**Column palletizing robot for 50 kg bags**

**Who needs it and why**
- Public agricultural supply agencies fill 50 kg bags of fertiliser and seed and stack them by hand.
- They buy by open tender. The robot must take other suppliers' grippers, and depot fitters must be able to look after it.

**What it is**
- A floor-mounted column robot with four axes and a bag gripper. It takes bags from a roller conveyor and stacks them on pallets to both sides.

**Volume and price**
- 120 robots a year.
- Tender ceiling: 160,000 yuan ex works, gripper included.

**Work**
- Payload: one 50 kg bag, up to 800 × 360 × 160 mm, besides the gripper.
- At least 7 bags a minute.
- Reach at least 1,900 mm from the turning axis, and 140° to each side.
- Bags laid at any level from 150 to 1,300 mm above the floor, within 10 mm of their place.

**Site**
- Height up to 3,600 mm. Base within 950 × 950 mm, cable plugs not counted.
- Complete mass up to 950 kg, for the depots' 1 t hoists.
- Dry, dusty hall, 5 to 40 °C.

**Must fit**
- Conveyor rollers 50 mm in diameter at 120 mm pitch, lying across the bag's travel.
- Tool face to ISO 9409-1-160-6-M10.
- Three-phase 380 V, with 7.75 kW of drive motors in all. Air at 6 bar.

**Safety and service**
- No bag may fall when mains or air fails, or in an emergency stop.
- Any cable can be renewed with the robot standing in its place.

## Design

The load at the wrist comes first. I allow 48 kg for a gripper that can carry a 50 kg bag, so the arm holds 98 kg. I set the reach at 2,200 mm, which leaves room for turned bags at the pallet's far corners.

**Keeping gravity off the turning axes**

On a column I can hang a telescopic boom, an arm with level hinges, or an arm whose joints all stand upright. A boom of this reach sticks out behind the column when it is drawn in, or needs nested stages. With level hinges, the elbow motor has to hold 98 × 9.81 × 1.085 = 1,040 N m whenever the outer arm stands out level, and the gripper needs a linkage to stay level. With upright joints only the lift works against gravity, and the gripper stays level by itself. I choose that, with 1,115 mm to the elbow and 1,085 mm from there to the wrist.

**The lift and its half counterweight**

The carriage travels 1,450 mm. A 32 mm ball screw of 20 mm lead would have to turn at 2,700 rpm for 900 mm/s, yet on simple end bearings 1.9 m apart it whirls near 950 rpm. A rack doesn't care about length, so the motor rides on the carriage. A 3 kW servo, a 15:1 gearbox and a module 3 pinion of 30 teeth give 942 mm/s at 3,000 rpm and 2,990 N rated.

Carriage, arms and gripper come to an estimated 250 kg, 300 with a bag. Unbalanced, that asks for 300 × (9.81 + 2.5) = 3,690 N at 2.5 m/s². Balancing all 250 kg would put the robot over its 950 kg limit. So I balance about half: fifteen plates of 280 × 180 × 20 mm weigh 119 kg. The drive then needs 181 × 9.81 + 419 × 2.5 = 2,820 N to start up, of 8,000 peak, and 1,780 N to hold, of 2,990 rated. Two roller chains of 22 kN each carry the stack inside the column.

With the arm straight, the carriage sees about 3.2 kN m at rest. Its runner blocks stand 443 mm apart, so each takes 3.6 kN, or 4.5 kN as the lift starts up, against a rating of 49.5 kN.

**Turning round an open middle**

A reducer on the slew axis would block the best path for the cables, or narrow it. A slewing ring with outside teeth leaves a 308 mm bore. The leads rise through it and twist between two clamps 920 mm apart. At 165° that is 179° a metre, so no slip ring is needed.

The 2 kW servo drives through 40:1 and then 95 to 19 teeth, 200:1 in all: 90°/s, 1,140 N m rated and 2,000 peak. Gripper and bag alone have 98 × 2.2² = 474 kg m², and I estimate 220 more for the rest. At 2 rad/s² that asks for about 1,400 N m, so the motion planner is capped there. The pinion then carries 280 N m, a tooth force of 280 / 0.0475 / cos 20° = 6.3 kN on a shaft rated for 9.2. A stop by the brake alone brings about 8.5 kN; so near the limit, the shaft must be recalculated with the brake's highest torque.

The backlash of 0.25 mm at a pitch radius of 237.5 mm becomes 2.3 mm at full reach. A backlash-free drive would cost more than a bag's place is worth. The controller ends each slew from the same side instead.

**Elbow and wrist**

The elbow uses the same 2 kW servo on a 121:1 cycloidal reducer, whose own bearings carry the outer arm. Bag and gripper give 1,040 N m of tilt and the arm an estimated 270. Times 1.25 for the lift's acceleration, that is about 1,650 N m against 2,000 rated. Turning 98 × 1.085² = 115 kg m² at 3 rad/s² takes 350 N m, plus the arm and its coupling with the slew. I cap it at 900, with 600 rated and 1,500 peak. A 750 W servo on 81:1 turns the wrist with 150 N m rated. The tool flange has the standard's 160 mm circle of six M10 and its 100 mm recess.

**Holding a bag without current or air**

Suction needs power to hold, and woven bags leak. So two jaws reach under the bag with six 12 mm stainless tines each, at 120 mm pitch, between the conveyor's rollers. One tine takes 140 N at a lever of 130 mm: 18.2 N m, or 107 MPa, and about 140 inside the bend. Stainless 304 yields at 205 and endures some ±200, against ±70 here.

A plain cylinder would let the jaws fall open without air. I put a toggle between cylinder and jaw: its links stop 3.5° past centre, and the load itself keeps them there. A press plate with ribbed rubber holds the bag from above. Its valve stays where it is when the current fails, and check valves trap the air. I estimate 460 N of grip along the bag, where a 7 m/s² stop asks for 50 × 7 = 350 N.

**What is cut, rolled and bought**

At 120 robots a year and this price, castings would each have to earn back a pattern. Column, pedestal and arms are mainly laser-cut S235, folded or rolled and welded. Only the seats of rails, rack, runner blocks, ring, reducers and their motors, and the joint flanges are machined afterwards, so they get spare stock or a shallow milled land. The column is 410 × 420 mm with walls of 3 to 5 mm, and thirteen ribs back the rails. The outer arm is a bought 200 × 150 × 4 mm tube. Sliding shoes and the lead guard are acetal, and the gripper's plates are aluminium to spare the wrist. Motors, reducers, rails, rack, ring, chains and cylinders are bought.

**Cables, assembly and service**

From the column the leads pass through a cable carrier to the carriage, behind it in a guard, and into the inner arm. Those for the wrist cross the elbow in a rolling loop inside its hub. Their four clamps lie behind the connector panel, the column's hatch, a cover under the inner arm and the hub's cover.

The turntable is separate from the column, so the ring's screws are tightened in the open. Then come the column, slew drive, rails, rack, carriage and lift drive. The counterweight is lowered through the top onto two jacks, which also free the chains when they are changed. The arms follow, and the gripper goes on as a unit built on the bench.

**Check against the brief**

- Payload of 50 kg: met at the lift drive, the elbow's bearings and the tines, as worked above. Slew and elbow stay below their peak torque; their motors' heating over a cycle, the wrist, the slewing ring and the welds are still to be worked out and load-tested.
- Bag size: met; 406 mm between the shut baffles' lower edges, 180 mm between tine tips and raised press, ends open.
- Conveyor: met at the rollers; tines at 120 mm pitch, with 60 mm notches in the baffles between them. Whether the conveyor's side frames clear the tines' swing is to be checked on site.
- Seven bags a minute: to be tested. My planned cycle adds up to 6.95 s of the 8.57 allowed, but slews only 65°; one of 140° has yet to be planned.
- Reach and turn: met, 2,200 mm and 165° each way.
- Laying levels: met. The lowest point of the swinging tines can stand anywhere from 66 to 1,516 mm.
- Place within 10 mm: to be tested; flexing remains once the 2.3 mm of backlash is taken up, and needs a sum first.
- Height and base: met, 3,258 mm and 800 × 815 mm.
- Mass: to be tested on the scale. My budget was 740 kg; adding up the pieces gives about 850.
- Tool face, 380 V and 7.75 kW: met, with 2 + 3 + 2 + 0.75 kW.
- Air at 6 bar: met; opening a loaded toggle takes 180 N of its cylinder's 754.
- Dust and temperature: to be tested. Ring, runner blocks and toggle rollers are sealed; rack and chains are open and need brushing.
- Bag held in a stop or failure: to be tested. I expect up to 25 mm of slip when the brakes alone stop the robot.
- Cable renewal: to be tested. The four openings reach the clamps, but drawing a new lead through duct, carrier and guard has to be tried on the first robot.
- Upkeep by depot fitters: to be tested. Greasing takes nipples, a brush and the reducers' drain plugs; a fitter should try setting the slew mesh.
- Price: not costed; a costing against the 160,000 yuan is due before release. Welded sheet, one servo type on two axes and the plain rack serve it.

Some weak spots stay open. The slew mesh is hidden and has to be set by feeler gauge from a bar beside the motor plate. The slew's end stops are crush cups, renewed after a crash. Near the pedestal only a programmed keep-out zone protects the gripper, and it limits the wrist when the arm is folded tightly. That zone still needs a safety-rated position limit behind it, and the buyer has to be asked about it and the cups.

design.py (build123d, millimetres) builds the pieces and their assembly, and ends with product, the parts list, where each made piece names the folder of its shop programs. Its other words: bodies: what moves as one, the first standing still; joins: how the copies of a body hold; joints: a tree, each at 0 in the pose drawn; stops: copies that meet at the end of a range; loops: pins that close a linkage; couples: gears, screws, belts and cables; cables: drawn only; order: each copy with the way it comes from, and how far; show: about six seconds of the product at work; stands: false if it is held, hung or bolted down; mounted: what a wall, door or bench holds; along: threaded on before the wire is fixed; yearly: how many are made in a year; spec: the ratings, loads, sizes and flows of such a product; drives: what moves each axis; tools: tool points with their payload. Part 1 of 6:

FILE: design.py
"""Four-axis column palletizer with a bag gripper: slew, lift, elbow and wrist."""
import math

from build123d import *


def grid(x, y):
    """Four places, mirrored about both axes."""
    return [(i * x, j * y) for i in (-1, 1) for j in (-1, 1)]


def polar(r, angle):
    return (r * math.cos(math.radians(angle)), r * math.sin(math.radians(angle)))


def bolt_circle(d, count, start=0):
    return [polar(d / 2, start + 360 * k / count) for k in range(count)]


def about(centre, spots):
    return [(centre[0] + x, centre[1] + y) for x, y in spots]


# Metric screws: pitch, clearance hole, head, counterbore, hexagon key
PITCH = {4: 0.7, 5: 0.8, 6: 1, 8: 1.25, 10: 1.5, 12: 1.75, 16: 2}
CLEAR = {4: 4.5, 5: 5.5, 6: 6.6, 8: 9, 10: 11, 12: 13.5, 16: 17.5}
HEAD = {4: 7, 5: 8.5, 6: 10, 8: 13, 10: 16, 12: 18}
COUNTERBORE = {6: 11, 8: 15, 10: 18, 12: 20}
HEX_KEY = {4: 3, 5: 4, 6: 5, 8: 6, 10: 8, 12: 10}
THREAD_DEPTH = {6: 15, 8: 18, 12: 26}  # of blind holes
DOWEL_PLAY = 0.02  # a dowel's slip fit, reamed
SUNK = 0.5  # a head lies this far below its face
LEAD_IN = 0.5  # chamfer on pilots, seats and shaft ends
PILOT_PLAY = 0.06  # taken off each spigot
PILOT_H, PILOT_DEPTH = 4, 4.5
WELD_PLAY = 0.4  # a disc in a rolled shell
LAND = 0.5  # each seat of a reducer or motor is milled this deep
RING_LAND = 2  # and each seat of the slewing ring this deep, after welding and stress relief
CLAMP_HOLE = 6.6  # holds a plate while its seat is milled
NIPPLE_D, NIPPLE_THREAD = 6, 5.5  # grease nipples DIN 71412 A
DRAIN, SIGHT_PLUG = (8, 8, 12, 4), (30, 16, 36, 17)  # screw plugs DIN 908: thread, its length, collar, key

ELBOW_ANGLE = 68  # from straight
GRIPPER_ANGLE = -1  # against the column
JAW_OPEN = 36  # tine shanks from upright
SLEW_RANGE, ELBOW_RANGE, WRIST_RANGE, JAW_SWING, TOGGLE_SWING = 165, 135, 180, 42.5, 67
LIFT_DOWN, LIFT_UP = 1200, 250
RUN_OUT = 38  # free travel from each end of the lift to its buffers

# Pedestal
FLOOR, FLOOR_T, FLOOR_CORNER = 800, 15, 42
FLOOR_BORE = 628
ANCHOR_D = 22  # for M20 floor anchors
ANCHORS = grid(357, 265) + grid(265, 357)
JACK_HOLES = grid(340, 215) + grid(215, 340)  # M12, for levelling
DRUM_D, DRUM_T, DRUM_H = 650, 4, 564
GUSSET_T, GUSSET_H, GUSSET_FOOT, GUSSET_TOP = 6, 525, 170, 73
GUSSET_ANGLES = [45 + 90 * k for k in range(4)]
DRUM_RIB_W, DRUM_RIB_H, DRUM_RIB_TOE = 80, 130, 10  # inside the drum, they carry each gusset on to the ring seat
SEAT_Z, SEAT_T, SEAT_D = FLOOR_T + DRUM_H, 20, 660
ZONE_R, ZONE_W, ZONE_DEEP, ZONE_ANGLE = 270, 24, 4, 180 - SLEW_RANGE + 30  # a groove under the slew switch marks the last 30 degrees at each end
LUG_H, LUG_W, LUG_R, LUG_TONGUE, SKIRT_LUG = 40, 25, 351, 40, (45, 40)  # slew stop, met 1 degree beyond the range
LUG_Z = SEAT_Z + SEAT_T - LUG_H
CUP_D, CUP_L, CUP_WALL, CUP_FLOOR = 40, 50, 2.5, 6  # folds up by 32 mm at 30 kN, 950 J against the loaded robot's 800, and is renewed after a crash
TUBE_W, TUBE_H, TUBE_T, TUBE_R = 200, 150, 4, 12  # hollow section of outer arm and connector box
BOX_Z, BOX_Y, BOX_FLANGE_T = 220, 375, 6  # connector box behind the drum
PANEL_SIZE, PANEL_T, PANEL_HOLES = (236, 186), 5, grid(110, 50) + [(0, -85), (0, 85)]  # unscrewed, it opens the drum to an arm: lower clamp, earth nut and union
DRUM_WINDOW = (32, BOX_Z - FLOOR_T - 66, BOX_Z - FLOOR_T + 66)  # degrees wide, from, to
SOCKETS = [(-20, 32), (-20, -32)]  # heavy-duty connectors, size 16B
SOCKET_CUT, SOCKET_HOLES = (86, 35), grid(51.5, 16)
UNION_AT, UNION_D = (62, 25), 16
EARTH_Y = 352  # the earth screw stands in the box's welded wall
BUNDLE_Y, BUNDLE_ZS = -10, (100, 1020)  # the leads twist between two clamps, by 180 degrees a metre at most
BUNDLE_CLAMP, LOOP_CLAMP = (46, 4, 20, 34, 8), (20, 1.5, 12, 15, 6)  # bore, band, width, axis over its foot, stud
BAR_Y, LEAD_BAR = BUNDLE_Y + BUNDLE_CLAMP[3], (30, 6)
RING_TERMINAL_BARE_HOLE = 6.4  # hole in the palm
RING_TERMINAL_BARE_B = 10  # palm width
RING_TERMINAL_BARE_T = 1.7  # palm thickness
RING_TERMINAL_BARE_L = 23  # length overall
RING_TERMINAL_BARE_TUBE = 5.5  # tube diameter
RING_TERMINAL_BARE_INNER = 3.8  # tube bore
RING_TERMINAL_BARE_BARREL = 8  # tube length for the crimp

# Slewing ring and slew drive
SLEW_MODULE, RING_TEETH, SLEW_PINION_TEETH = 5, 95, 19
SLEW_BACKLASH = 0.25  # at the ring's marked high point; only the pinion's teeth are thinned, and 0.34 of radial room takes up what they move in the quench
SPLINE_TEETH, SPLINE_ROOT, SPLINE_TOOTH, SPLINE_PLAY = 24, 29.5, (2.8, 1.3), 0.1  # DIN 5480 32 x 1.25 x 24 with play for the hardened bore, filled with retaining compound; straight flanks
RING_Z, RING_H, RING_STEP = SEAT_Z + SEAT_T - RING_LAND, 42, 8
RACE_D, RING_BALL, RING_BORE = 385, 20, 308
OUTER_PILOT, INNER_PILOT, OUTER_LAND, INNER_LAND = 404, 320, 490, 390
SEAT_CLAMPS, TABLE_CLAMPS = grid(240, 160), grid(185, 185)
OUTER_RING_HOLES, INNER_RING_HOLES = bolt_circle(432, 20, 9), bolt_circle(346, 20, 9)
KEY_HOLES, KEY_HOLE_D = OUTER_RING_HOLES[2::10], 20  # a key reaches each screw of the fixed ring as the column is turned
RING_NIPPLES = (90, 270)  # in the ring's bore, reached by the hatch
SLEW_AT = (-SLEW_MODULE * (RING_TEETH + SLEW_PINION_TEETH) / 2, 0)
SLEW_PINION_FACE, SLEW_ROOT_FILLET, PINION_H, PINION_HUB = 40, 2.4, 64, 60
PINION_RECESS, PINION_RECESS_H, PINION_WASHER_T = 46, 18, 8
SLEW_PLATE, SLEW_PLATE_HOLES = (124, 190), grid(42, 79)
# The hidden mesh is set from the bar beside the motor plate: the pinion is pushed home at the high point, the gap is measured, and the plate is clamped
# against a feeler 0.35 thicker. A dial gauge on the turntable's rim then reads 0.4 of play.
SETTING_BAR, SETTING_GAP, SETTING_HOLES = (16, 190, 35), 1, [(0, -80), (0, 80)]
SETTING_AT = (SLEW_AT[0] + (SLEW_PLATE[0] + SETTING_BAR[0]) / 2 + SETTING_GAP, 0)
MOTOR_PLATE_T, MOTOR_SLOT = 15, 15

# Turntable and column
TABLE_Z, TABLE_T, TABLE_D = RING_Z + RING_H + RING_STEP - RING_LAND, 15, 760
SKIRT_T, SKIRT_H = 2, 85
PINION_HOLE = 116
TEETH_NIPPLE_AT, SIGHT_AT = polar(236, 0), polar(240, 12)  # to grease the ring's teeth and to look at them
FOOT_Z = TABLE_Z + TABLE_T
COLUMN_W, COLUMN_D, COLUMN_H = 410, 420, 2380
WALL, FRONT_T, BACK_T = 4, 5, 3
INSIDE_W = COLUMN_W - 2 * WALL
FACE_Y = -COLUMN_D / 2
APRON_OUT, APRON_BEND = 84, 4
APRON_H = 112
FOOT_T, FOOT_STOCK, FOOT_GAP, FOOT_OPENING, FOOT_TAB = 13, 2, 2, 372, (320, 255)  # the column's foot plate; the walls end a gap above its face
FOOT_HOLES = [(side * x, y) for xs, y in (((45, 175), -250), ((45, 135), 235)) for x in xs for side in (-1, 1)]  # in the lip and behind the column
FOOT_DOWELS = [(0, -250), (0, 235)]
TOP_Z, TOP_T = FOOT_Z + COLUMN_H, 10
EYE_HOLES = [(x, y) for x in (-165, 165) for y in (-110, 142)]  # M12, for the eye bolts by which the column is lifted
RIB_D, RIB_T, RIB_LEVELS = 105, 3, [212 + 160 * k for k in range(13)]  # welded to front and sides, they keep the wall beside the rails under 20 MPa
HATCH, HATCH_Z, HATCH_LAP, COVER_T = (260, 300), 260, 25, 2  # service hatch at the back
HATCH_HOLES = grid(143, 163) + [(-143, 0), (143, 0)]
GLAND_D, MOTOR_GLAND_D = 16, 25
GLAND, MOTOR_GLAND = (GLAND_D, 20, 20, 10.4), (MOTOR_GLAND_D, 30, 30, 14)  # thread, across flats, height, bore
SLEW_GLANDS = [(88, 205), (82, 255)]  # power and encoder: y, height over the foot
HOME_AT, HOME_GLAND = (0, ZONE_R), (0, 70)  # slew switch, for home and end zones
CABLE_EXIT, CABLE_EXIT_SIZE = (-45, 1030), (96, 60)
DUCT, DUCT_T, DUCT_R, DUCT_Z, DUCT_L = (50, 90), 2, 4, 1150, 495  # keeps the leads off the counterweight
FLAG, FLAG_Y, FLAG_BEYOND = (24, 64, 6), -197, 2  # overtravel flags, which begin beyond the ends of the lift and 36 before its buffers

# Rails, rack and buffers
PAD_T, RAIL_PAD_W, RACK_PAD_W = 10, 45, 35
SHOULDER_H = 5  # rails and rack are pressed against a milled shoulder of their pads
PAD_Y = FACE_Y - PAD_T
RAIL_X, RAIL_Z, RAIL_L, RAIL_PITCH, RAIL_HOLE_COUNT = 152, 802, 2140, 80, 27
RAIL_W, RAIL_H, RAIL_WAIST, RAIL_SINK = 34, 29, 25, 12  # size 35 profile rail
RAIL_CAP = (14, 3.3)  # flush in each counterbore
RAIL_HOLES = [RAIL_L / 2 + RAIL_PITCH * (k - (RAIL_HOLE_COUNT - 1) / 2) for k in range(RAIL_HOLE_COUNT)]
BLOCK_W, BLOCK_H, BLOCK_L, BLOCK_STEEL, BLOCK_GAP, BLOCK_HOLES = 70, 55, 112.4, 80, 7.5, grid(25, 25)
LIFT_MODULE, LIFT_PINION_TEETH, LIFT_PINION_FACE, LIFT_BACKLASH = 3, 30, 30, 0.2
RACK_X, RACK_SIDE, RACK_TEETH, RACK_HOLE_X, RACK_SINK = -100, 29, 202, 13, 9  # RACK_X: its back
RACK_PITCH = math.pi * LIFT_MODULE
RACK_L = RACK_TEETH * RACK_PITCH
RACK_HOLES = [RACK_L / 2 + 125 * (k - 7) for k in range(15)]
LIFT_X, LIFT_Z = RACK_X + RACK_SIDE - LIFT_MODULE + LIFT_MODULE * LIFT_PINION_TEETH / 2, 2487
RACK_Z = LIFT_Z - 159 * RACK_PITCH
RACK_PAD_L, RACK_PAD_Z = 1906, RACK_Z - 1
RACK_PAD_X = RACK_X + RACK_SIDE - RACK_PAD_W / 2
# Lift buffers: a pair takes the 290 J of a loaded overrun at full speed
BUFFER_D, BUFFER_BODY, BUFFER_STROKE, BUFFER_CAP, BUFFER_X, BUFFER_Y = 25, 96, 25, (22, 7), 128, -260
BUFFER_L, BUFFERS = BUFFER_BODY + BUFFER_STROKE + BUFFER_CAP[1], [(-BUFFER_X, BUFFER_Y), (BUFFER_X, BUFFER_Y)]
BUFFER_NUT = (BUFFER_D, 32, 8)
BUFFER_SEAT, BUFFER_SEAT_Z, BUFFER_HOLE = (45, APRON_OUT - WALL, 12), 735, (0, BUFFER_Y - FACE_Y)  # bridges the lip

# Head: sprocket shafts, chains and hood
CHAIN_X, CHAIN_Y, CHAIN_PITCH, CHAIN_LINKS = 18, -245, 15.875, 7  # chain 10B-1
SPROCKET_TEETH, SPROCKET_T, SPROCKET_HUB, SPROCKET_L = 19, 9, 60, 30
SPROCKET_R = CHAIN_PITCH / 2 / math.sin(math.pi / SPROCKET_TEETH)
WEIGHT_Y = 28
SHAFT_YS = [CHAIN_Y + SPROCKET_R, WEIGHT_Y - SPROCKET_R]
HEAD_PLATE_W, HEAD_PLATE_YS, HEAD_PLATE_T = 220, (-275, 148), 15
HEAD_PLATE_HOLES = [(x, y) for x in (-45, 45) for y in (-115, 134)]
CHAIN_SLOT = (64, 124)
WEIGHT_HATCH = (360, 186)
PILLOW_X, PILLOW_H, PILLOW_L, PILLOW_W, PILLOW_FOOT, PILLOW_BOLTS = 80, 36.5, 140, 38, 15, 105  # UCP205
PILLOW_HOLES = [(x, y + k * PILLOW_BOLTS / 2) for y in SHAFT_YS for x in (-PILLOW_X, PILLOW_X) for k in (-1, 1)]
HEAD_Z = TOP_Z + TOP_T + HEAD_PLATE_T
SHAFT_D, SHAFT_PLAY, HEAD_SHAFT_L = 25, 0.02, 206
KEYS = {19: (6, 6), 20: (6, 6), 22: (6, 6), 25: (8, 7), 32: (10, 8)}  # DIN 6885: wide, high
KEY_DEPTH = {19: 3.5, 20: 3.5, 22: 3.5, 25: 4, 32: 5}
SPROCKET_KEY_L, SPROCKET_KEY_X = 25, CHAIN_X - SPROCKET_T / 2 + SPROCKET_L / 2
HOOD_W, HOOD_T, HOOD_BEND, HOOD_FLANGE = 376, 1.5, 2, 17
HOOD_LINE = [(-291.25, 0), (-291.25, 40), (-238, 207), (28, 207), (160, 0.75), (186, 0.75)]  # middle of the sheet: y, height
HOOD_REAR_HOLES, HOOD_FRONT_HOLES = [(-176, 174), (176, 174)], [(-197.5, -278), (197.5, -278)]

# Counterweight
WEIGHT, WEIGHT_T, WEIGHT_COUNT = (280, 180), 20, 15  # half of what the lift carries without a bag
WEIGHT_TIES, WEIGHT_EYES = [(-85, 0), (85, 0)], [(-122, -60), (122, 60)]  # M12 threads for eye bolts, which a crane reaches past the head plate
# To put on or change a chain, the rest's two jacks are run up through the hatch as far as they go, to 1199. The lift sets the stack down on them,
# and at its top the chains hang 24 slack, which frees the 18 of their tension bolts. In work the jacks are run down, 62 under the stack's lowest place.
REST, REST_JACKS, JACK_TIP_Z, JACK_NUT = (30, 25), [(-45, 0), (45, 0)], 1050, (16, 24, 8)
GUIDE_W, GUIDE_T, GUIDE_Z, GUIDE_L = 40, 5, 1060, 1950
SHOE, SHOE_X, SHOE_PLAY = (68, 44, 20), 108, 0.3
SHOE_HOLES, SHOE_HOLE_D, SHOE_WASHER_T = [(14, -12), (14, 12)], 8, 3  # wide holes: each shoe is set to its welded guide
SHOE_TAPS, CHAIN_TAPS = [(side * (SHOE_X + x), y) for side in (-1, 1) for x, y in SHOE_HOLES], [(-CHAIN_X, 0), (CHAIN_X, 0)]

# Carriage
CARRIAGE_W, CARRIAGE_H, CARRIAGE_T, CARRIAGE_Z = 440, 635, 15, 2040
BLOCK_SEAT, BLOCK_SEAT_DEEP = (76, 126, 7), 2  # wide, high, corner radius
CARRIAGE_Y = PAD_Y - BLOCK_H + BLOCK_SEAT_DEEP  # its back
CARRIAGE_FRONT = CARRIAGE_Y - CARRIAGE_T
BLOCK_LEVELS = [85, 528]
BLOCKS = [(x, z) for z in BLOCK_LEVELS for x in (-RAIL_X, RAIL_X)]
BLOCK_SEATS = [(x + (BLOCK_SEAT[0] - BLOCK_W) / 2 * (x < 0), z) for x, z in BLOCKS]  # the left blocks bear on the outer edge of their seats; the right ones find their place
BLOCK_NIPPLE_H = 42  # over the rail's foot; a grease gun reaches them from above and below the carriage
HEAD_SLOT = (8, 64)  # lets the carriage run up past the sides of the head
BLOCK_SCREWS = [p for block in BLOCKS for p in about(block, BLOCK_HOLES)]
CHEEK_D, CHEEK_T = 86, 6
SWITCH_Z = 300  # overtravel switch
STOP_BLOCK = (30, 22, 20)
LIFT_AT = (LIFT_X, LIFT_Z - CARRIAGE_Z)
LIFT_WINDOW = 152
LIFT_PLATE, LIFT_PLATE_HOLES = (180, 240), grid(53, 105)
ARM_WINDOW, ARM_WINDOW_AT = (210, 220), (0, 150)
GUARD, GUARD_CHANNEL, GUARD_HOLES = (116, 108, 20), (84, 17), grid(37, 48)  # shuts the leads in from the cheek to the window, and passes the right rail by 4
GUARD_AT, CHEEK_NOTCH = ((ARM_WINDOW[0] + GUARD[0]) / 2, 205), (24, 116)
CORNER_GUARD = (13, 2, 80)  # leg, thickness, length: on the window's edge, where the leads turn into the arm
PUSH_BLOCK, PUSH_AT, PUSH_HOLE, PUSH_JACK = (18, 100, 16), (78, 512), 36, 16
ANCHOR_BLOCK, ANCHOR_SCREW_X = (130, 50, 50), 48

# Cable carrier
CARRIER_X, CARRIER_Y, CARRIER_W, CARRIER_T, CARRIER_R, CARRIER_WALL = 288, -262, 95, 36, 125, 5
CARRIER_TOP, CARRIER_SPARE = 2635, 50  # middle of its bend; so much stays straight before each end connector with the lift on its bottomed buffers
END_H, END_WEB, END_CHEEK, END_BAR, END_PLAY, END_HOLES = 50, 6, 3, 8, 0.3, [(-22, 0), (22, 0)]  # end connectors
CARRIER_FIXED_Z = CARRIER_TOP - (LIFT_DOWN + RUN_OUT + BUFFER_STROKE) / 2 - CARRIER_SPARE - END_H
CARRIER_MOVING_Z = CARRIER_TOP - (LIFT_UP + RUN_OUT + BUFFER_STROKE) / 2 - CARRIER_SPARE - END_H
BRACKET_T, BRACKET_BEND, BRACKET_FOOT, BRACKET_HOLES = 3, 3, 50, [(32, -13), (32, 13)]
TROUGH_Z, TROUGH_L, TROUGH_LIP, TROUGH_FOOT = 1860, 780, 40, 45  # guides the standing run
TROUGH_HOLES = [(30, z) for z in (40, TROUGH_L / 2, TROUGH_L - 40)]

# Inner arm
INNER_REACH, OUTER_REACH = 1115, 1085
ARM_Z, ARM_W, ARM_H, NOSE_H = CARRIAGE_Z, 264, 322, 165
ARM_WALL, ARM_SKIN, ARM_RECESS = 4, 4, 8  # walls
ARM_INSIDE = ARM_W - 2 * ARM_WALL
ROOT, ROOT_T, ROOT_STOCK, ROOT_CORNER = (410, 325), 18, 2, 12  # faced after welding
ROOT_Y = CARRIAGE_FRONT - ROOT_T
ROOT_HOLES = [(x, z) for x in (-176, 176) for z in (36, 158, 220, 282)]
ROOT_DOWELS = [(-90, 275), (90, 275)]
ROOT_BAR, ROOT_BAR_Z = (60, 20), 284  # flat bar inside the arm, welded all round: it keeps the flange from bowing between its top screws
ARM_L = INNER_REACH + ROOT_Y
KNEE_AT, KNEE_R, SLOPE_END = 395, 300, 790
POCKET_D, POCKET_BACK, SLOT_W, SLOT_L = 216, 6, 80, 178
ARM_GLANDS = [(247, 83), (292, 77)]  # for the lift motor's leads
ARM_RIB_AT, BOTTOM_L = 370, 760
ELBOW_STOP_R, STOP_BAR, PEG, PEG_DROP = 255, (110, 15), 50, 78  # elbow stop, met 1 degree beyond the range and 5 before open tines reach the column
PEG_HOLE = PEG + 0.3
DAMPER_D, DAMPER_L, DAMPER_DROP, DAMPER_STUD = 57, 52, 52, 16  # takes the loaded outer arm's 310 J
NAMEPLATE, NAMEPLATE_AT = (195, 185, 1), (255, 155)
ELBOW_SEAT_Z, JOINT_SEAT_T, ELBOW_SEAT_BACK = 2069, 20, 115
SEAT_WEB = JOINT_SEAT_T - 2 * LAND  # from reducer to motor
BULKHEAD_GAP, BULKHEAD_SILL, BULKHEAD_NOTCH = 170, 76, (32, 21)  # ties the seat's rear edge to all four walls, which then see a range of 30 MPa a pick at its corners
HAND_HOLE, HAND_HOLE_X, HAND_LAP, HAND_SCREWS = (90, 140), 437, 14, grid(50, 75)  # in the arm's bottom, before the upper clamp of the elbow's leads

# Outer arm
TUBE_Z, HUB_Z, HUB_T = 1950, 1872, 5
ELBOW_HUB_D, ELBOW_HUB_H = 244, 163
ELBOW_HUB_T, CORE_D, CORE_T = 10, 146, 14  # wall, floor and core make a ring-shaped cup for the leads; 45 MPa at its welds under the rated load
CORE_WINDOW_D, CORE_WINDOW_Z = 72, 62  # two, near the core's neutral axis: under the hub's cover a hand reaches the leads' lower clamp and their loop
TUBE_RIB_AT, TUBE_RIB_T, TUBE_RIB_WINDOW = 183, 6, (100, 80)  # behind the place that meets the elbow buffers
LINER_T, LINER_H, LINER_LIP = 0.5, 88, 8  # slide tape on the hub's wall and rim
WRIST_HUB_D, WRIST_HUB_H = 206, 155
ELBOW_HUB_WINDOW, WRIST_HUB_WINDOW = (36, 25, 73), (80, 25, 125)  # degrees wide, from, to
COLLAR_H, COLLAR_D, COLLAR_DEEP, COLLAR_BORE = 28, 164, 18, 136
CAP_D, CAP_T, CAP_HOLES, CAP_PLUG_AT, CAP_PLUG_D = 162, 3, bolt_circle(150, 4, 45), polar(52, -20), 20
CAP_BLANKS = [(0, 0), polar(32, 18)]  # two small screws in the cap
HUB_COVER_D, HUB_COVER_HOLES = 210, bolt_circle(170, 3, 60)
LOOP_RS, LOOP_EYES, LOOP_END = (104.5, 101, 97), (-20, -90, -160), -75  # radii of the leads' upper run, bend and lower run; places of their eyes on the seat and of their clamp on the hub
LOOP_EYE, LOOP_START = (22, *LOOP_CLAMP[1:]), (-40, LOOP_RS[0])  # a new lead is drawn through the eyes by the old one; the upper clamp stands on the stop bar
WRIST_CABLE_HOLE, CABLE_BUSH_D = polar(81, 180), 24
FLANGE_D, FLANGE_T, FLANGE_PILOT, FLANGE_RECESS = 200, 24, 100, 8  # tool face after ISO 9409-1-160-6-M10, with its 100 H7 recess
CENTRING_H, CENTRING_SEAT, CENTRING_PRESS, CENTRING_BORE = 6, 94, 0.08, 80  # the gripper's boss in that recess
FLANGE_HOLES, FLANGE_DOWEL = bolt_circle(160, 6, 30), polar(80, 0)

# Servo motors: square frame, length, pilot, bolt circle, screw, flange, shaft, shaft length, its end thread (DIN 332 DR); heights and threads of the sockets for power and encoder; lengths of brake and encoder
TURN_MOTOR = dict(frame=130, length=133, pilot=110, pcd=145, screw=8, flange=12, shaft=22, reach=50, end_thread=(8, 19), sockets=(60, 110), socket=(23, 17), stand=0, brake=35, encoder=25)
LIFT_MOTOR = dict(TURN_MOTOR, length=150, sockets=(70, 115), stand=24, encoder=12.5)
WRIST_MOTOR = dict(frame=80, length=76, pilot=70, pcd=90, screw=6, flange=8, shaft=19, reach=35, end_thread=(6, 16), sockets=(35, 62), socket=(12, 12), stand=0, brake=26, encoder=14)
WRIST_MOTOR_THREAD = 8
# Planetary gearboxes: square, flange, front stage, length, pilot, bolt circle, screw, collar on the shaft
SLEW_BOX = dict(size=115, flange=0, front=55, length=130, pilot=110, pcd=130, screw=8, collar=8)
LIFT_BOX = dict(size=142, flange=12, front=100, length=180, pilot=130, pcd=165, screw=10, collar=17)
BOX_SHAFT, BOX_SEAT, BOX_KEY_L = 32, 45.5, 40
# Cycloidal reducers: flange, its thickness, pilot, body, length, case holes, output holes, output pilot, input sleeve, seal
ELBOW_GEAR = dict(d=183, flange=20, pilot=130, body=150, length=70, screw=8, holes=bolt_circle(168, 16, 11.25), out_screw=10,
                  out_holes=bolt_circle(96, 12, 15), out_pilot=50, sleeve=40, seal=(62, 8), motor=TURN_MOTOR, dowel=polar(35, 0), land=186, clamps=bolt_circle(216, 4, 45))
WRIST_GEAR = dict(d=133, flange=16, pilot=94, body=106, length=54, screw=6, holes=bolt_circle(120, 12, 15), out_screw=8,
                  out_holes=bolt_circle(68, 8, 22.5), out_pilot=36, sleeve=30, seal=(47, 7), motor=WRIST_MOTOR, dowel=polar(24, 0), land=135, clamps=bolt_circle(164, 4, 45))
INPUT_SHORT, INPUT_LEAD_IN = 17, 1.5  # an input gear ends so far short of the output face, 3 over the floor of the carrier's bore; its nose leads it through the seal
ELBOW_FACE_Z, WRIST_FACE_Z = ELBOW_SEAT_Z + LAND, HUB_Z + LAND
HUB_PLATE_T, HUB_PLATE_STOCK = 18, 2  # faced after welding
HUB_PLATE_Z = ELBOW_FACE_Z - ELBOW_GEAR["length"] - HUB_PLATE_T
ELBOW_PORTS, WRIST_PORT_Z = [(-10, 0), (10, 0)], -27  # each reducer has a nipple to fill it and a plug to drain it
FLANGE_Z = WRIST_FACE_Z - WRIST_GEAR["length"] - FLANGE_T

# Gripper frame
PLATE_T = 12
CENTRE_PLATE, CENTRE_HOSE_AT = (350, 280), (-112, 85)
BEAM_X, BEAM_L, BEAM_W, BEAM_H, BEAM_LIP, BEAM_SLOT = 155, 730, 40, 80, 4.5, 8.2  # profile 40 x 80, slot 8
BEAM_TOP = FLANGE_Z - PLATE_T
BEAM_BOTTOM = BEAM_TOP - BEAM_H
UNDER_Z = BEAM_BOTTOM - PLATE_T
CENTRE_HOLES = grid(BEAM_X, 110)
BRIDGE, BRIDGE_HOLES = (350, 120), grid(BEAM_X, 30)
ACCESS_D = 20  # the tool screws go in through press plate and bridge
CROSS_W, CROSS_YS, TONGUE_W, TONGUE_Y = 404, (-348, -200), 180, -152
FORK_W, FORK_GAP, FORK_YS = 116, 66, (-410, -322)
CROSS_HOLES = [(x, y) for x in (-BEAM_X, BEAM_X) for y in (-330, -218)]
PIVOT_Y, PIVOT_Z = -262, 1619
BEARING_X, BEARING_T, BEARING_W, BEARING_HOLE = 172, 30, 60, 19
BUSH_D, BUSH_L, BUSH_FLANGE, BUSH_FLANGE_T = 32, 25, 39, 3.5
VALVE, VALVE_AT, VALVE_HOLES = (46, 110, 42), (-70, -215), [(0, -48), (0, 48)]

# Jaws: sizes from the pivot with the shanks upright, inward and up
LEVER_X, LEVER_T, LEVER_HUB, LEVER_BORE = BEARING_X + BEARING_T + BUSH_FLANGE_T + 0.3, 20, 52, 22
LEVER_LINE = [(-20, 16), (-57, -40), (-61, -210), (24, -210), (24, -166), (-36, -166), (-36, -95), (-19, -55), (18, -18)]
# A lever's hub is slit and pinched by an M10 at 20 kN: friction alone holds 135 N m, against 83 in a stop; its key only sets the angle
LEVER_LUG, LEVER_SLIT, PINCH_Y = 31, 2, 19.5
LEVER_RADII = {1: 40, 2: 10, 5: 6, 6: 60}  # by corner
BAR, BAR_L, BAR_AT = 25, 655, (-40, -188)
TINE_D, TINE_PITCH, TINE_COUNT, TINE_TOP, TINE_BOTTOM, TINE_TIP, TINE_BEND = 12, 120, 6, -135, -330, 110, 20
TINE_HOLE, TINE_CHAMFER = TINE_D + 0.1, 2
DIMPLE_D, DIMPLE_DEEP, DIMPLE_SEAT, DIMPLE_AT = 6.2, 1.1, 1.5, (0, TINE_D / 2, BAR_AT[1] - TINE_TOP)  # its set screw keeps a tine from turning and dropping
TINE_XS = [TINE_PITCH * (k - (TINE_COUNT - 1) / 2) for k in range(TINE_COUNT)]
BAFFLE, BAFFLE_TOP, BAFFLE_Y, BAFFLE_NOTCH, BAFFLE_HOLE = (650, 168, 3), -132, LEVER_LINE[3][0], (60, 32), 12
LEVER_KEY_L, CRANK_KEY_L = 18, 32
JAW_SHAFT_END, LEVER_WASHER_T = LEVER_X + LEVER_T - 0.5, 6
# Jaw cylinder: ISO 15552, 40 x 50, with a trunnion flange
CYLINDER, CYLINDER_CAP, CYLINDER_BORE, STROKE, PISTON, CYLINDER_HOLES = 54, 33, 40, 50, 39, grid(19, 19)
CYLINDER_L = 2 * CYLINDER_CAP + STROKE + PISTON
ROD_D, ROD_OUT, ROD_THREAD, ROD_NUT_T, PORT_D = 16, 30, 24, 6, 13.16
TRUNNION_W, TRUNNION_T, TRUNNION_PIN = 63, 20, 16
# Toggle: the rod draws a crosshead along the hangers' slots until its links stand 3.5 degrees past upright on the crank, and the piston is home.
# The load then presses the toggle onto that stop, with or without air: 71 N m at rest and 165 N m with the bag against one baffle in a stop, which is 4.4 kN in the links
CRANK_L, CRANK_T, CRANK_HUB, CRANK_EYE, CRANK_RISE = 40, 25, 46, 28, 21  # it points outward, and rises so many degrees when the jaw is open
LINK_L, LINK_T, LINK_BORE, PIN_D, SIDE_PLAY = 52.5, 8, 18, 16, 0.2
ROD_H, CROSSHEAD_H, CROSSHEAD_L, CROSSHEAD_NOSE = 38, 22, 28, 14  # the rod's height over the pivot; the crosshead's height, and its length before and beyond the pin
ROLLER_D, ROLLER_L, ROLLER_PLAY = 32, 11.8, 0.2  # needle track rollers RNA2201-2RS in hardened slots: 180 N of the cylinder's 754 push the loaded toggle back over centre
SPACER_D, SPACER_L, THRUST_T = 24, 12.7, 1  # a spacer and a thrust washer keep each roller in the middle of its hanger
CRANK_PIN = polar(CRANK_L, 180 - CRANK_RISE)
LINK_LEAN = math.degrees(math.asin((ROD_H - CRANK_PIN[1]) / LINK_L))
PIN_Y, PIN_Z = PIVOT_Y + CRANK_PIN[0] + polar(LINK_L, LINK_LEAN)[0], PIVOT_Z + ROD_H
CYLINDER_Y = PIN_Y - CROSSHEAD_L - ROD_NUT_T - ROD_OUT - STROKE  # front face, rod out
TRUNNION_Y = CYLINDER_Y + TRUNNION_T / 2
LINK_X = CRANK_T / 2 + SIDE_PLAY
SPACER_X = LINK_X + LINK_T + SIDE_PLAY
ROLLER_X = SPACER_X + SPACER_L + SIDE_PLAY
THRUST_X = ROLLER_X + ROLLER_L + SIDE_PLAY
HANGER_X, HANGER_T, HANGER_BORE, HANGER_SHAFT_BORE, HANGER_THREAD, HANGER_YS = 33.7, 12, 18, 28, 10, (-372, -231)
# Press plate and its guided cylinder
PRESS_BODY, PRESS_STROKE, PRESS_HOLES, PRESS_FOOT_HOLES = (120, 54, 166), 100, grid(50, 17), grid(25, 13)
PRESS_PLATE, PRESS_Z = (430, 262, 5), 1494
STRIP, STRIP_RIB, STRIP_XS = (40, 250, 3), (8, 3), (-180, -110, 110, 180)  # ribbed rubber: with the tines it holds the bag lengthwise by 460 N as the lift starts down, where work asks 250 and a controlled stop 350


# ---------------------------------------------------------------- features
UP = (Align.CENTER, Align.CENTER, Align.MIN)
HANG = (Align.CENTER, Align.CENTER, Align.MAX)


def holes(spots, d):
    """Through holes along z."""
    with Locations(*spots):
        Hole(d / 2)


def bores(spots, d, depth, face):
    """Flat-bottomed bores from a face."""
    with Locations(face), Locations(*spots):
        Cylinder(d / 2, depth, align=HANG, mode=Mode.SUBTRACT)


def tapped(spots, size, depth, face):
    """Blind threads, drilled three pitches deeper."""
    bores(spots, size, depth, face)
    bores(spots, tap_drill(size), depth + 3 * PITCH[size], face)


def tap_drill(size):
    return round(size - PITCH[size] + 0.01, 1)


def counterbored(spots, size, face):
    holes(spots, CLEAR[size])
    bores(spots, COUNTERBORE[size], size + SUNK, face)


def top(z):
    return Location((0, 0, z))


def underside(z=0):
    """A face that looks down; x stays, y turns round."""
    return Location((0, 0, z), (180, 0, 0))


def facing(at, way):
    """A face at a point that looks along way."""
    return Plane(at, z_dir=way).location


def pilot_bore(d, depth, face, at=(0, 0)):
    """A locating bore with its lead-in."""
    bores([at], d, depth, face)
    with Locations(face), Locations(at):
        Cone(d / 2 - 1, d / 2 + LEAD_IN, 1 + LEAD_IN, align=HANG, mode=Mode.SUBTRACT)


def spigot(d, height, face):
    with Locations(face):
        Cylinder((d - PILOT_PLAY) / 2, height - LEAD_IN, align=UP)
        with Locations((0, 0, height - LEAD_IN)):
            Cone((d - PILOT_PLAY) / 2, (d - PILOT_PLAY) / 2 - LEAD_IN, LEAD_IN, align=UP)


def keyway_top(d):
    """From the axis to the floor of a hub's keyway."""
    return d / 2 - KEY_DEPTH[d] + KEYS[d][1] + 0.3


def keyed_bore(d):
    """A bore with its keyway toward +x."""
    with BuildSketch() as bore:
        Circle(d / 2)
        Rectangle(keyway_top(d), KEYS[d][0], align=(Align.MIN, Align.CENTER))
    return bore.sketch


def key_seat(d, z, length, mode=Mode.SUBTRACT):
    """A keyway on the +x side of a shaft along z, or the key that is sold in it."""
    with BuildSketch(Plane.YZ.offset(d / 2 - KEY_DEPTH[d])) as seat:
        with Locations((0, z)):
            SlotOverall(length, KEYS[d][0], rotation=90)
    extrude(seat.sketch, KEYS[d][1], mode=mode)


def end_key(d, end, length, mode=Mode.SUBTRACT):
    """A keyway that runs out of the shaft's end at z = end, or its key with one square end."""
    with BuildSketch(Plane.YZ.offset(d / 2 - KEY_DEPTH[d])) as seat:
        with Locations((0, end)):
            SlotOverall(2 * length, KEYS[d][0], rotation=90)
            Rectangle(KEYS[d][0], 2 * length, align=(Align.CENTER, Align.MIN if end > 0 else Align.MAX), mode=Mode.SUBTRACT)
    extrude(seat.sketch, KEYS[d][1], mode=mode)


def spline_outline(play=0):
    """Corners of the slew pinion's splined bore, or of its shaft."""
    root, tip = SPLINE_ROOT / 2 - play, BOX_SHAFT / 2 - play
    tooth = [(r, side * math.degrees((width - play) / 2 / r)) for side, order in ((-1, 1), (1, -1)) for r, width in list(zip((root, tip), SPLINE_TOOTH))[::order]]
    return [polar(r, 360 * k / SPLINE_TEETH + angle) for k in range(SPLINE_TEETH) for r, angle in tooth]


def splined(play=0):
    with BuildSketch() as section:
        Polygon(*spline_outline(play), align=None)
    return section.sketch


def turned(profile):
    """A solid of revolution about z from (radius, z) corners."""
    with BuildSketch(Plane.XZ) as half:
        Polygon(*profile, align=None)
    revolve(half.sketch, Axis.Z)


def strip(line, thickness, radius):
    """The section of a bent sheet, from the corners of its middle line."""
    with BuildSketch() as section:
        with BuildLine():
            FilletPolyline(*line, radius=radius + thickness / 2)
        trace(line_width=thickness)
    return section.sketch


def shell(d, wall, height):
    """A rolled ring; its welded seam lies at -x."""
    Cylinder(d / 2, height, align=UP)
    Cylinder(d / 2 - wall, height, align=UP, mode=Mode.SUBTRACT)


def shell_window(d, angle, low, high):
    """A window in a rolled ring, toward +x."""
    with BuildSketch(Plane.XZ.rotated((0, 0, -angle / 2))) as cut:
        with Locations((d / 2, (low + high) / 2)):
            Rectangle(30, high - low)
    revolve(cut.sketch, Axis.Z, angle, mode=Mode.SUBTRACT)


def gear_outline(module, teeth, backlash, root_fillet=0):
    """Involute teeth of 20 degrees, the first on +x."""
    pitch = module * teeth / 2
    base, tip, root = pitch * math.cos(math.radians(20)), pitch + module, pitch - 1.25 * module

    def half(r):
        roll = math.acos(min(base / r, 1))
        return math.degrees((math.pi * module - 2 * backlash) / 4 / pitch + math.tan(math.radians(20)) - math.radians(20) - math.tan(roll) + roll)

    start = max(base, root)
    flank = [start + (tip - start) * f for f in (0, 0.08, 0.25, 0.5, 0.75, 1)]
    with BuildSketch() as outline:
        with BuildLine():
            for k in range(teeth):
                middle, step = 360 * k / teeth, 360 / teeth
                for side in (-1, 1):
                    Spline(*[polar(r, middle + side * half(r)) for r in flank])
                    if root < base:
                        Line(polar(root, middle + side * half(base)), polar(base, middle + side * half(base)))
                ThreePointArc(polar(tip, middle - half(tip)), polar(tip, middle), polar(tip, middle + half(tip)))
                ThreePointArc(polar(root, middle + half(start)), polar(root, middle + step / 2), polar(root, middle + step - half(start)))
        make_face()
        if root_fillet:
            fillet([v for v in outline.vertices() if math.hypot(v.X, v.Y) < root + 0.01], root_fillet)
    return outline.sketch


def tube_section():
    with BuildSketch(Plane.YZ) as section:
        RectangleRounded(TUBE_W, TUBE_H, TUBE_R)
        RectangleRounded(TUBE_W - 2 * TUBE_T, TUBE_H - 2 * TUBE_T, TUBE_R - TUBE_T, mode=Mode.SUBTRACT)
    return section.sketch


def tube_meets(d):
    """How far from the axis of a round hub the side walls of the hollow section end."""
    return math.sqrt((d / 2) ** 2 - (TUBE_W / 2 - TUBE_T) ** 2)


def motor_holes(motor):
    return bolt_circle(motor["pcd"], 4, 45)


# ---------------------------------------------------------------- pedestal
def make_floor_plate():
    with BuildPart() as plate:
        with BuildSketch() as outline:
            Rectangle(FLOOR, FLOOR)
            chamfer(outline.vertices(), FLOOR_CORNER)
            Circle(FLOOR_BORE / 2, mode=Mode.SUBTRACT)
        extrude(amount=FLOOR_T)
        holes(ANCHORS, ANCHOR_D)
        holes(JACK_HOLES, 12)
    return plate.part


def make_drum():
    with BuildPart() as drum:
        shell(DRUM_D, DRUM_T, DRUM_H)
        shell_window(DRUM_D, *DRUM_WINDOW)
    return drum.part


def make_gusset():
    with BuildPart() as gusset:
        with BuildSketch():
            Polygon((10, 0), (GUSSET_FOOT, 0), (GUSSET_FOOT, 12), (GUSSET_TOP, GUSSET_H), (0, GUSSET_H), (0, 10), align=None)  # the heel clears the drum's weld
        extrude(amount=GUSSET_T)
    return gusset.part


DRUM_RIB_R = math.sqrt((DRUM_D / 2 - DRUM_T) ** 2 - (GUSSET_T / 2) ** 2)


def make_drum_rib():  # hangs under the ring seat
    with BuildPart() as rib:
        with BuildSketch():
            w, h, toe = DRUM_RIB_W, DRUM_RIB_H, DRUM_RIB_TOE
            Polygon((0, -h), (0, -toe), (-toe, 0), (-w, 0), (-w, -toe), (-toe, -h), align=None)  # the heel clears the drum's weld
        extrude(amount=GUSSET_T)
    return rib.part


ZONE_SWEEP = ZONE_ANGLE - math.degrees(ZONE_W / 2 / ZONE_R)


def make_ring_seat():
    with BuildPart() as seat:
        with BuildSketch():
            Circle(SEAT_D / 2)
            with Locations((0, SEAT_D / 2)):  # takes the drum lug's tongue
                Rectangle(LUG_W + WELD_PLAY, 2 * LUG_TONGUE + WELD_PLAY, mode=Mode.SUBTRACT)
        extrude(amount=SEAT_T)
        bores([(0, 0)], OUTER_LAND, RING_LAND, top(SEAT_T))
        pilot_bore(OUTER_PILOT, SEAT_T, top(SEAT_T - RING_LAND))
        with BuildSketch(Plane.XY.offset(SEAT_T)):
            with BuildLine(mode=Mode.PRIVATE) as zone:
                CenterArc((0, 0), ZONE_R, 270 - ZONE_SWEEP, 2 * ZONE_SWEEP)
            SlotArc(zone.wire(), ZONE_W)
        extrude(amount=-ZONE_DEEP, mode=Mode.SUBTRACT)
        holes(SEAT_CLAMPS, CLAMP_HOLE)
        holes(OUTER_RING_HOLES, 12)
    return seat.part


LUG_HOLE = (LUG_R, LUG_H / 2)


def make_drum_lug():  # let into the ring seat; carries the slew buffers
    with BuildPart() as lug:
        with BuildSketch():
            out, tongue, ledge = LUG_R + CUP_D / 2, SEAT_D / 2 - LUG_TONGUE, SEAT_Z - LUG_Z
            Polygon((DRUM_D / 2, 0), (out, 0), (out, LUG_H), (tongue, LUG_H), (tongue, ledge), (DRUM_D / 2, ledge), align=None)
        extrude(amount=LUG_W)
        holes([LUG_HOLE], 8)
    return lug.part


def make_slew_buffer():  # a crush cup
    with BuildPart() as cup:
        Cylinder(CUP_D / 2, CUP_L, align=UP)
        pilot_bore(CUP_D - 2 * CUP_WALL, CUP_L - CUP_FLOOR, top(CUP_L))
        holes([(0, 0)], CLEAR[8])
    return cup.part


LEAD_BAR_L = 2 * math.sqrt((DRUM_D / 2 - DRUM_T) ** 2 - (BAR_Y + LEAD_BAR[1]) ** 2)


def make_lead_bar():  # carries the leads' lower clamp
    with BuildPart() as bar:
        Box(LEAD_BAR_L, *LEAD_BAR, align=UP)
        holes([(0, 0)], BUNDLE_CLAMP[4])
    return bar.part


def make_skirt_lug():
    with BuildPart() as lug:
        Box(*SKIRT_LUG, SKIRT_H, align=UP)
    return lug.part


EARTH_HOLE = ((EARTH_Y - tube_meets(DRUM_D), -TUBE_W / 2, 0), (0, -1, 0))


def make_connector_box():
    with BuildPart() as box:
        extrude(tube_section(), BOX_Y - tube_meets(DRUM_D))
        with Locations((-tube_meets(DRUM_D), 0, 0)):
            Cylinder(DRUM_D / 2, TUBE_H, mode=Mode.SUBTRACT)
        bores([(0, 0)], 6, TUBE_T, facing(*EARTH_HOLE))
    return box.part


def make_connector_flange():
    with BuildPart() as flange:
        with BuildSketch():
            RectangleRounded(*PANEL_SIZE, TUBE_R)
            RectangleRounded(TUBE_W - 2 * TUBE_T, TUBE_H - 2 * TUBE_T, TUBE_R - TUBE_T, mode=Mode.SUBTRACT)
        extrude(amount=BOX_FLANGE_T)
        holes(PANEL_HOLES, 5)
    return flange.part


def make_connector_panel():
    with BuildPart() as panel:
        with BuildSketch():
            RectangleRounded(*PANEL_SIZE, TUBE_R)
            with Locations(*SOCKETS):
                RectangleRounded(*SOCKET_CUT, 3, mode=Mode.SUBTRACT)
        extrude(amount=PANEL_T)
        holes([p for at in SOCKETS for p in about(at, SOCKET_HOLES)], 4)
        holes([UNION_AT], UNION_D)
        holes(PANEL_HOLES, CLEAR[5])
    return panel.part


# ---------------------------------------------------------------- turntable and slew drive
def make_turntable():
    with BuildPart() as table:
        Cylinder(TABLE_D / 2, TABLE_T, align=UP)
        bores([(0, 0)], INNER_LAND, RING_LAND, underside())
        pilot_bore(INNER_PILOT, TABLE_T, underside(RING_LAND))
        holes(TABLE_CLAMPS, CLAMP_HOLE)
        holes(KEY_HOLES, KEY_HOLE_D)
        holes(INNER_RING_HOLES, CLEAR[12])
        holes([SLEW_AT], PINION_HOLE)
        holes(about(SLEW_AT, SLEW_PLATE_HOLES), 10)
        holes(about(SETTING_AT, SETTING_HOLES), 6)
        holes([HOME_AT], 12)  # M12 x 1
        holes(FOOT_HOLES, 12)
        holes(FOOT_DOWELS, 10)  # reamed
        holes([TEETH_NIPPLE_AT], NIPPLE_D)
        holes([SIGHT_AT], SIGHT_PLUG[0])
    return table.part


def make_skirt():
    with BuildPart() as skirt:
        shell(TABLE_D, SKIRT_T, SKIRT_H)
    return skirt.part


def motor_plate(size, slots, gearbox):
    """Carries a planetary gearbox; its slots set the backlash."""
    with BuildSketch() as outline:
        RectangleRounded(*size, 6)
        with Locations(*slots):
            SlotOverall(MOTOR_SLOT, CLEAR[10], mode=Mode.SUBTRACT)
    extrude(outline.sketch, MOTOR_PLATE_T)
    pilot_bore(gearbox["pilot"], MOTOR_PLATE_T, top(MOTOR_PLATE_T))

def make_slew_plate():
    with BuildPart() as plate:
        motor_plate(SLEW_PLATE, SLEW_PLATE_HOLES, SLEW_BOX)
        counterbored(motor_holes(SLEW_BOX), SLEW_BOX["screw"], underside())
    return plate.part


def make_setting_bar():
    with BuildPart() as bar:
        Box(*SETTING_BAR, align=UP)
        counterbored(SETTING_HOLES, 6, top(SETTING_BAR[2]))
    return bar.part


def pinion(module, teeth, face, backlash, bore, root_fillet=0):
    """Teeth, hub, bore and the recess for the end washer."""
    extrude(gear_outline(module, teeth, backlash, root_fillet), face)
    Cylinder(PINION_HUB / 2, PINION_H, align=UP)
    extrude(bore, PINION_H, mode=Mode.SUBTRACT)
    bores([(0, 0)], PINION_RECESS, PINION_RECESS_H, underside())


def make_slew_pinion():
    with BuildPart() as gear:
        pinion(SLEW_MODULE, SLEW_PINION_TEETH, SLEW_PINION_FACE, SLEW_BACKLASH, splined(), SLEW_ROOT_FILLET)
        pilot_bore(SPLINE_ROOT, 1, top(PINION_H))
    return gear.part


def end_washer(d, thickness, screw):
    Cylinder(d / 2, thickness, align=UP)
    holes([(0, 0)], CLEAR[screw])


def make_pinion_washer():
    with BuildPart() as washer:
        end_washer(PINION_RECESS - 2, PINION_WASHER_T, 10)
    return washer.part


# ---------------------------------------------------------------- column
def make_foot_plate():
    with BuildPart() as plate:
        with BuildSketch() as outline:
            with Locations((0, FACE_Y - APRON_OUT + WALL)):
                Rectangle(INSIDE_W, COLUMN_D + APRON_OUT - WALL, align=(Align.CENTER, Align.MIN))
            Rectangle(*FOOT_TAB, align=(Align.CENTER, Align.MIN))
            fillet(outline.vertices(), APRON_BEND + 1)
            RectangleRounded(FOOT_OPENING, FOOT_OPENING, 30, mode=Mode.SUBTRACT)
        extrude(amount=FOOT_T)
        holes(FOOT_HOLES, CLEAR[12])
        holes(FOOT_DOWELS, 10 + DOWEL_PLAY)
    return plate.part


def wall_outline(width, foot):
    """x across, y up from the turntable."""
    with BuildSketch() as outline:
        with Locations((0, foot)):
            Rectangle(width, COLUMN_H - foot, align=(Align.CENTER, Align.MIN))
    return outline.sketch


def make_left_side():
    with BuildPart() as side:
        extrude(wall_outline(COLUMN_D, FOOT_GAP), WALL)
        holes(SLEW_GLANDS[:1], MOTOR_GLAND_D)
        holes(SLEW_GLANDS[1:], GLAND_D)
    return side.part


END_BACK = CARRIER_T / 2 + END_PLAY + END_WEB
TROUGH_Y, BRACKET_Y = CARRIER_Y + 2 * CARRIER_R + END_BACK, CARRIER_Y - END_BACK
BRACKET_Z = CARRIER_MOVING_Z + END_H / 2
TROUGH_TAPS = about((TROUGH_Y, TROUGH_Z - FOOT_Z), TROUGH_HOLES)
BRACKET_TAPS, SWITCH_AT = about((BRACKET_Y - CARRIAGE_Y, BRACKET_Z - CARRIAGE_Z), BRACKET_HOLES), (FLAG_Y - CARRIAGE_Y, SWITCH_Z)
FLAG_LEVELS = [CARRIAGE_Z + SWITCH_Z + side * (travel + FLAG_BEYOND + FLAG[1] / 2) for side, travel in ((-1, LIFT_DOWN), (1, LIFT_UP))]


def make_right_side():
    with BuildPart() as side:
        extrude(wall_outline(COLUMN_D, FOOT_GAP), WALL)
        with BuildSketch():
            with Locations(CABLE_EXIT):
                RectangleRounded(*CABLE_EXIT_SIZE, 8)
        extrude(amount=WALL, mode=Mode.SUBTRACT)
        holes(TROUGH_TAPS, 4)
    return side.part


RACK_LEVELS = [RACK_Z + z for z in RACK_HOLES]


def make_front_wall():
    with BuildPart() as wall:
        extrude(wall_outline(INSIDE_W, FOOT_T), FRONT_T)
        holes([(x, RAIL_Z + z - FOOT_Z) for x in (-RAIL_X, RAIL_X) for z in RAIL_HOLES], 11)  # room for taps and screw tips
        holes([(RACK_X + RACK_HOLE_X, z - FOOT_Z) for z in RACK_LEVELS], 11)
    return wall.part


def make_back_wall():
    with BuildPart() as wall:
        with BuildSketch():
            add(wall_outline(INSIDE_W, FOOT_T))
            with Locations((0, HATCH_Z)):
                RectangleRounded(*HATCH, 30, mode=Mode.SUBTRACT)
        extrude(amount=BACK_T)
        holes(about((0, HATCH_Z), HATCH_HOLES), 4)
        holes([HOME_GLAND], GLAND_D)
    return wall.part


def make_hatch_cover():
    with BuildPart() as cover:
        with BuildSketch():
            RectangleRounded(HATCH[0] + 2 * HATCH_LAP, HATCH[1] + 2 * HATCH_LAP, 12)
        extrude(amount=COVER_T)
        holes(HATCH_HOLES, CLEAR[4])
    return cover.part


def make_column_rib():  # backs the rails
    with BuildPart() as rib:
        with BuildSketch():
            half = INSIDE_W / 2
            Polygon((8 - half, 0), (half - 8, 0), (half, 8), (half, RIB_D), (half - 40, RIB_D), (half - 90, RIB_D / 2), (90 - half, RIB_D / 2),
                    (40 - half, RIB_D), (-half, RIB_D), (-half, 8), align=None)
        extrude(amount=RIB_T)
    return rib.part


APRON_LINE = [(side * (COLUMN_W - WALL) / 2, y) for side, y in ((-1, 0), (-1, WALL / 2 - APRON_OUT), (1, WALL / 2 - APRON_OUT), (1, 0))]


def make_apron():  # the foot lip and the head: one folded strip each, with a seam against the column's sides
    with BuildPart() as apron:
        extrude(strip(APRON_LINE, WALL, APRON_BEND), APRON_H, dir=(0, 0, 1))
    return apron.part


def chain_slots():
    with BuildSketch() as slots:
        with Locations(*[(0, y) for y in SHAFT_YS]):
            RectangleRounded(*CHAIN_SLOT, 8)
    return slots.sketch


def make_top_plate():
    with BuildPart() as plate:
        with BuildSketch() as outline:
            with Locations((0, -APRON_OUT / 2)):
                Rectangle(COLUMN_W, COLUMN_D + APRON_OUT)
            fillet(outline.vertices().group_by(Axis.Y)[0], APRON_BEND + WALL)
            with Locations((0, WEIGHT_Y)):
                RectangleRounded(*WEIGHT_HATCH, 4, mode=Mode.SUBTRACT)
            add(chain_slots(), mode=Mode.SUBTRACT)
        extrude(amount=TOP_T)
        holes(HEAD_PLATE_HOLES, 10)
        holes(HOOD_REAR_HOLES + HOOD_FRONT_HOLES, 5)
        holes(EYE_HOLES, 12)
        holes(BUFFERS, BUFFER_D)  # M25 x 1.5
    return plate.part


def pad(length, width, edge, spots):
    """A flat bar along x, milled down to leave a shoulder beyond y = edge."""
    Box(length, width, PAD_T + SHOULDER_H, align=(Align.MIN, Align.CENTER, Align.MIN))
    with Locations((0, edge, PAD_T)):
        Box(length, width, SHOULDER_H, align=(Align.MIN, Align.MAX, Align.MIN), mode=Mode.SUBTRACT)
    holes(spots, 8)


RAIL_TAPS, RACK_TAPS = [(z, 0) for z in RAIL_HOLES], [(z - RACK_PAD_Z, RACK_PAD_X - RACK_X - RACK_HOLE_X) for z in RACK_LEVELS]


def make_rail_pad():
    with BuildPart() as bar:
        pad(RAIL_L, RAIL_PAD_W, RAIL_W / 2, RAIL_TAPS)
    return bar.part


def make_rack_pad():
    with BuildPart() as bar:
        pad(RACK_PAD_L, RACK_PAD_W, RACK_PAD_X - RACK_X, RACK_TAPS)
    return bar.part


def make_buffer_seat():
    with BuildPart() as seat:
        Box(*BUFFER_SEAT, align=(Align.CENTER, Align.MAX, Align.MIN))
        holes([BUFFER_HOLE], BUFFER_D)  # M25 x 1.5
    return seat.part


def make_flag():
    with BuildPart() as flag:
        Box(*FLAG, align=UP)
    return flag.part


def make_cable_duct():
    with BuildPart() as duct:
        with BuildSketch():
            RectangleRounded(*DUCT, DUCT_R)
            RectangleRounded(DUCT[0] - 2 * DUCT_T, DUCT[1] - 2 * DUCT_T, DUCT_R - DUCT_T, mode=Mode.SUBTRACT)
        extrude(amount=DUCT_L)
    return duct.part


def make_weight_guide():
    with BuildPart() as guide:
        Box(GUIDE_L, GUIDE_W, GUIDE_T, align=(Align.MIN, Align.CENTER, Align.CENTER))
    return guide.part


REST_CLAMP, REST_CLAMP_THREAD = ((0, -REST[0] / 2, 0), (0, -1, 0)), 12


def make_weight_rest():  # carries the stack's two jacks and the leads' upper clamp
    with BuildPart() as rest:
        Box(INSIDE_W, *REST)
        holes(REST_JACKS, 16)
        tapped([(0, 0)], BUNDLE_CLAMP[4], REST_CLAMP_THREAD, facing(*REST_CLAMP))
    return rest.part


# ---------------------------------------------------------------- head and counterweight
def make_head_plate():
    with BuildPart() as plate:
        with BuildSketch():
            with Locations((0, sum(HEAD_PLATE_YS) / 2)):
                RectangleRounded(HEAD_PLATE_W, HEAD_PLATE_YS[1] - HEAD_PLATE_YS[0], 8)
            add(chain_slots(), mode=Mode.SUBTRACT)
            with Locations((0, WEIGHT_Y)):
                RectangleRounded(CHAIN_SLOT[0], 40, 8, mode=Mode.SUBTRACT)
        extrude(amount=HEAD_PLATE_T)
        holes(HEAD_PLATE_HOLES, CLEAR[10])
        holes(PILLOW_HOLES, 10)
    return plate.part


def make_head_shaft():
    with BuildPart() as shaft:
        Cylinder((SHAFT_D - SHAFT_PLAY) / 2, HEAD_SHAFT_L)
        chamfer(shaft.edges().filter_by(GeomType.CIRCLE), LEAD_IN)
        for side in (-1, 1):
            key_seat(SHAFT_D, side * SPROCKET_KEY_X, SPROCKET_KEY_L)
    return shaft.part


HOOD_WRAP_W = HOOD_W - 2 * HOOD_T


def make_hood_wrap():
    with BuildPart() as wrap:
        extrude(Plane.YZ * strip(HOOD_LINE, HOOD_T, HOOD_BEND), HOOD_WRAP_W / 2, both=True)
        bores(HOOD_REAR_HOLES, CLEAR[5], HOOD_T, top(HOOD_T))
    return wrap.part
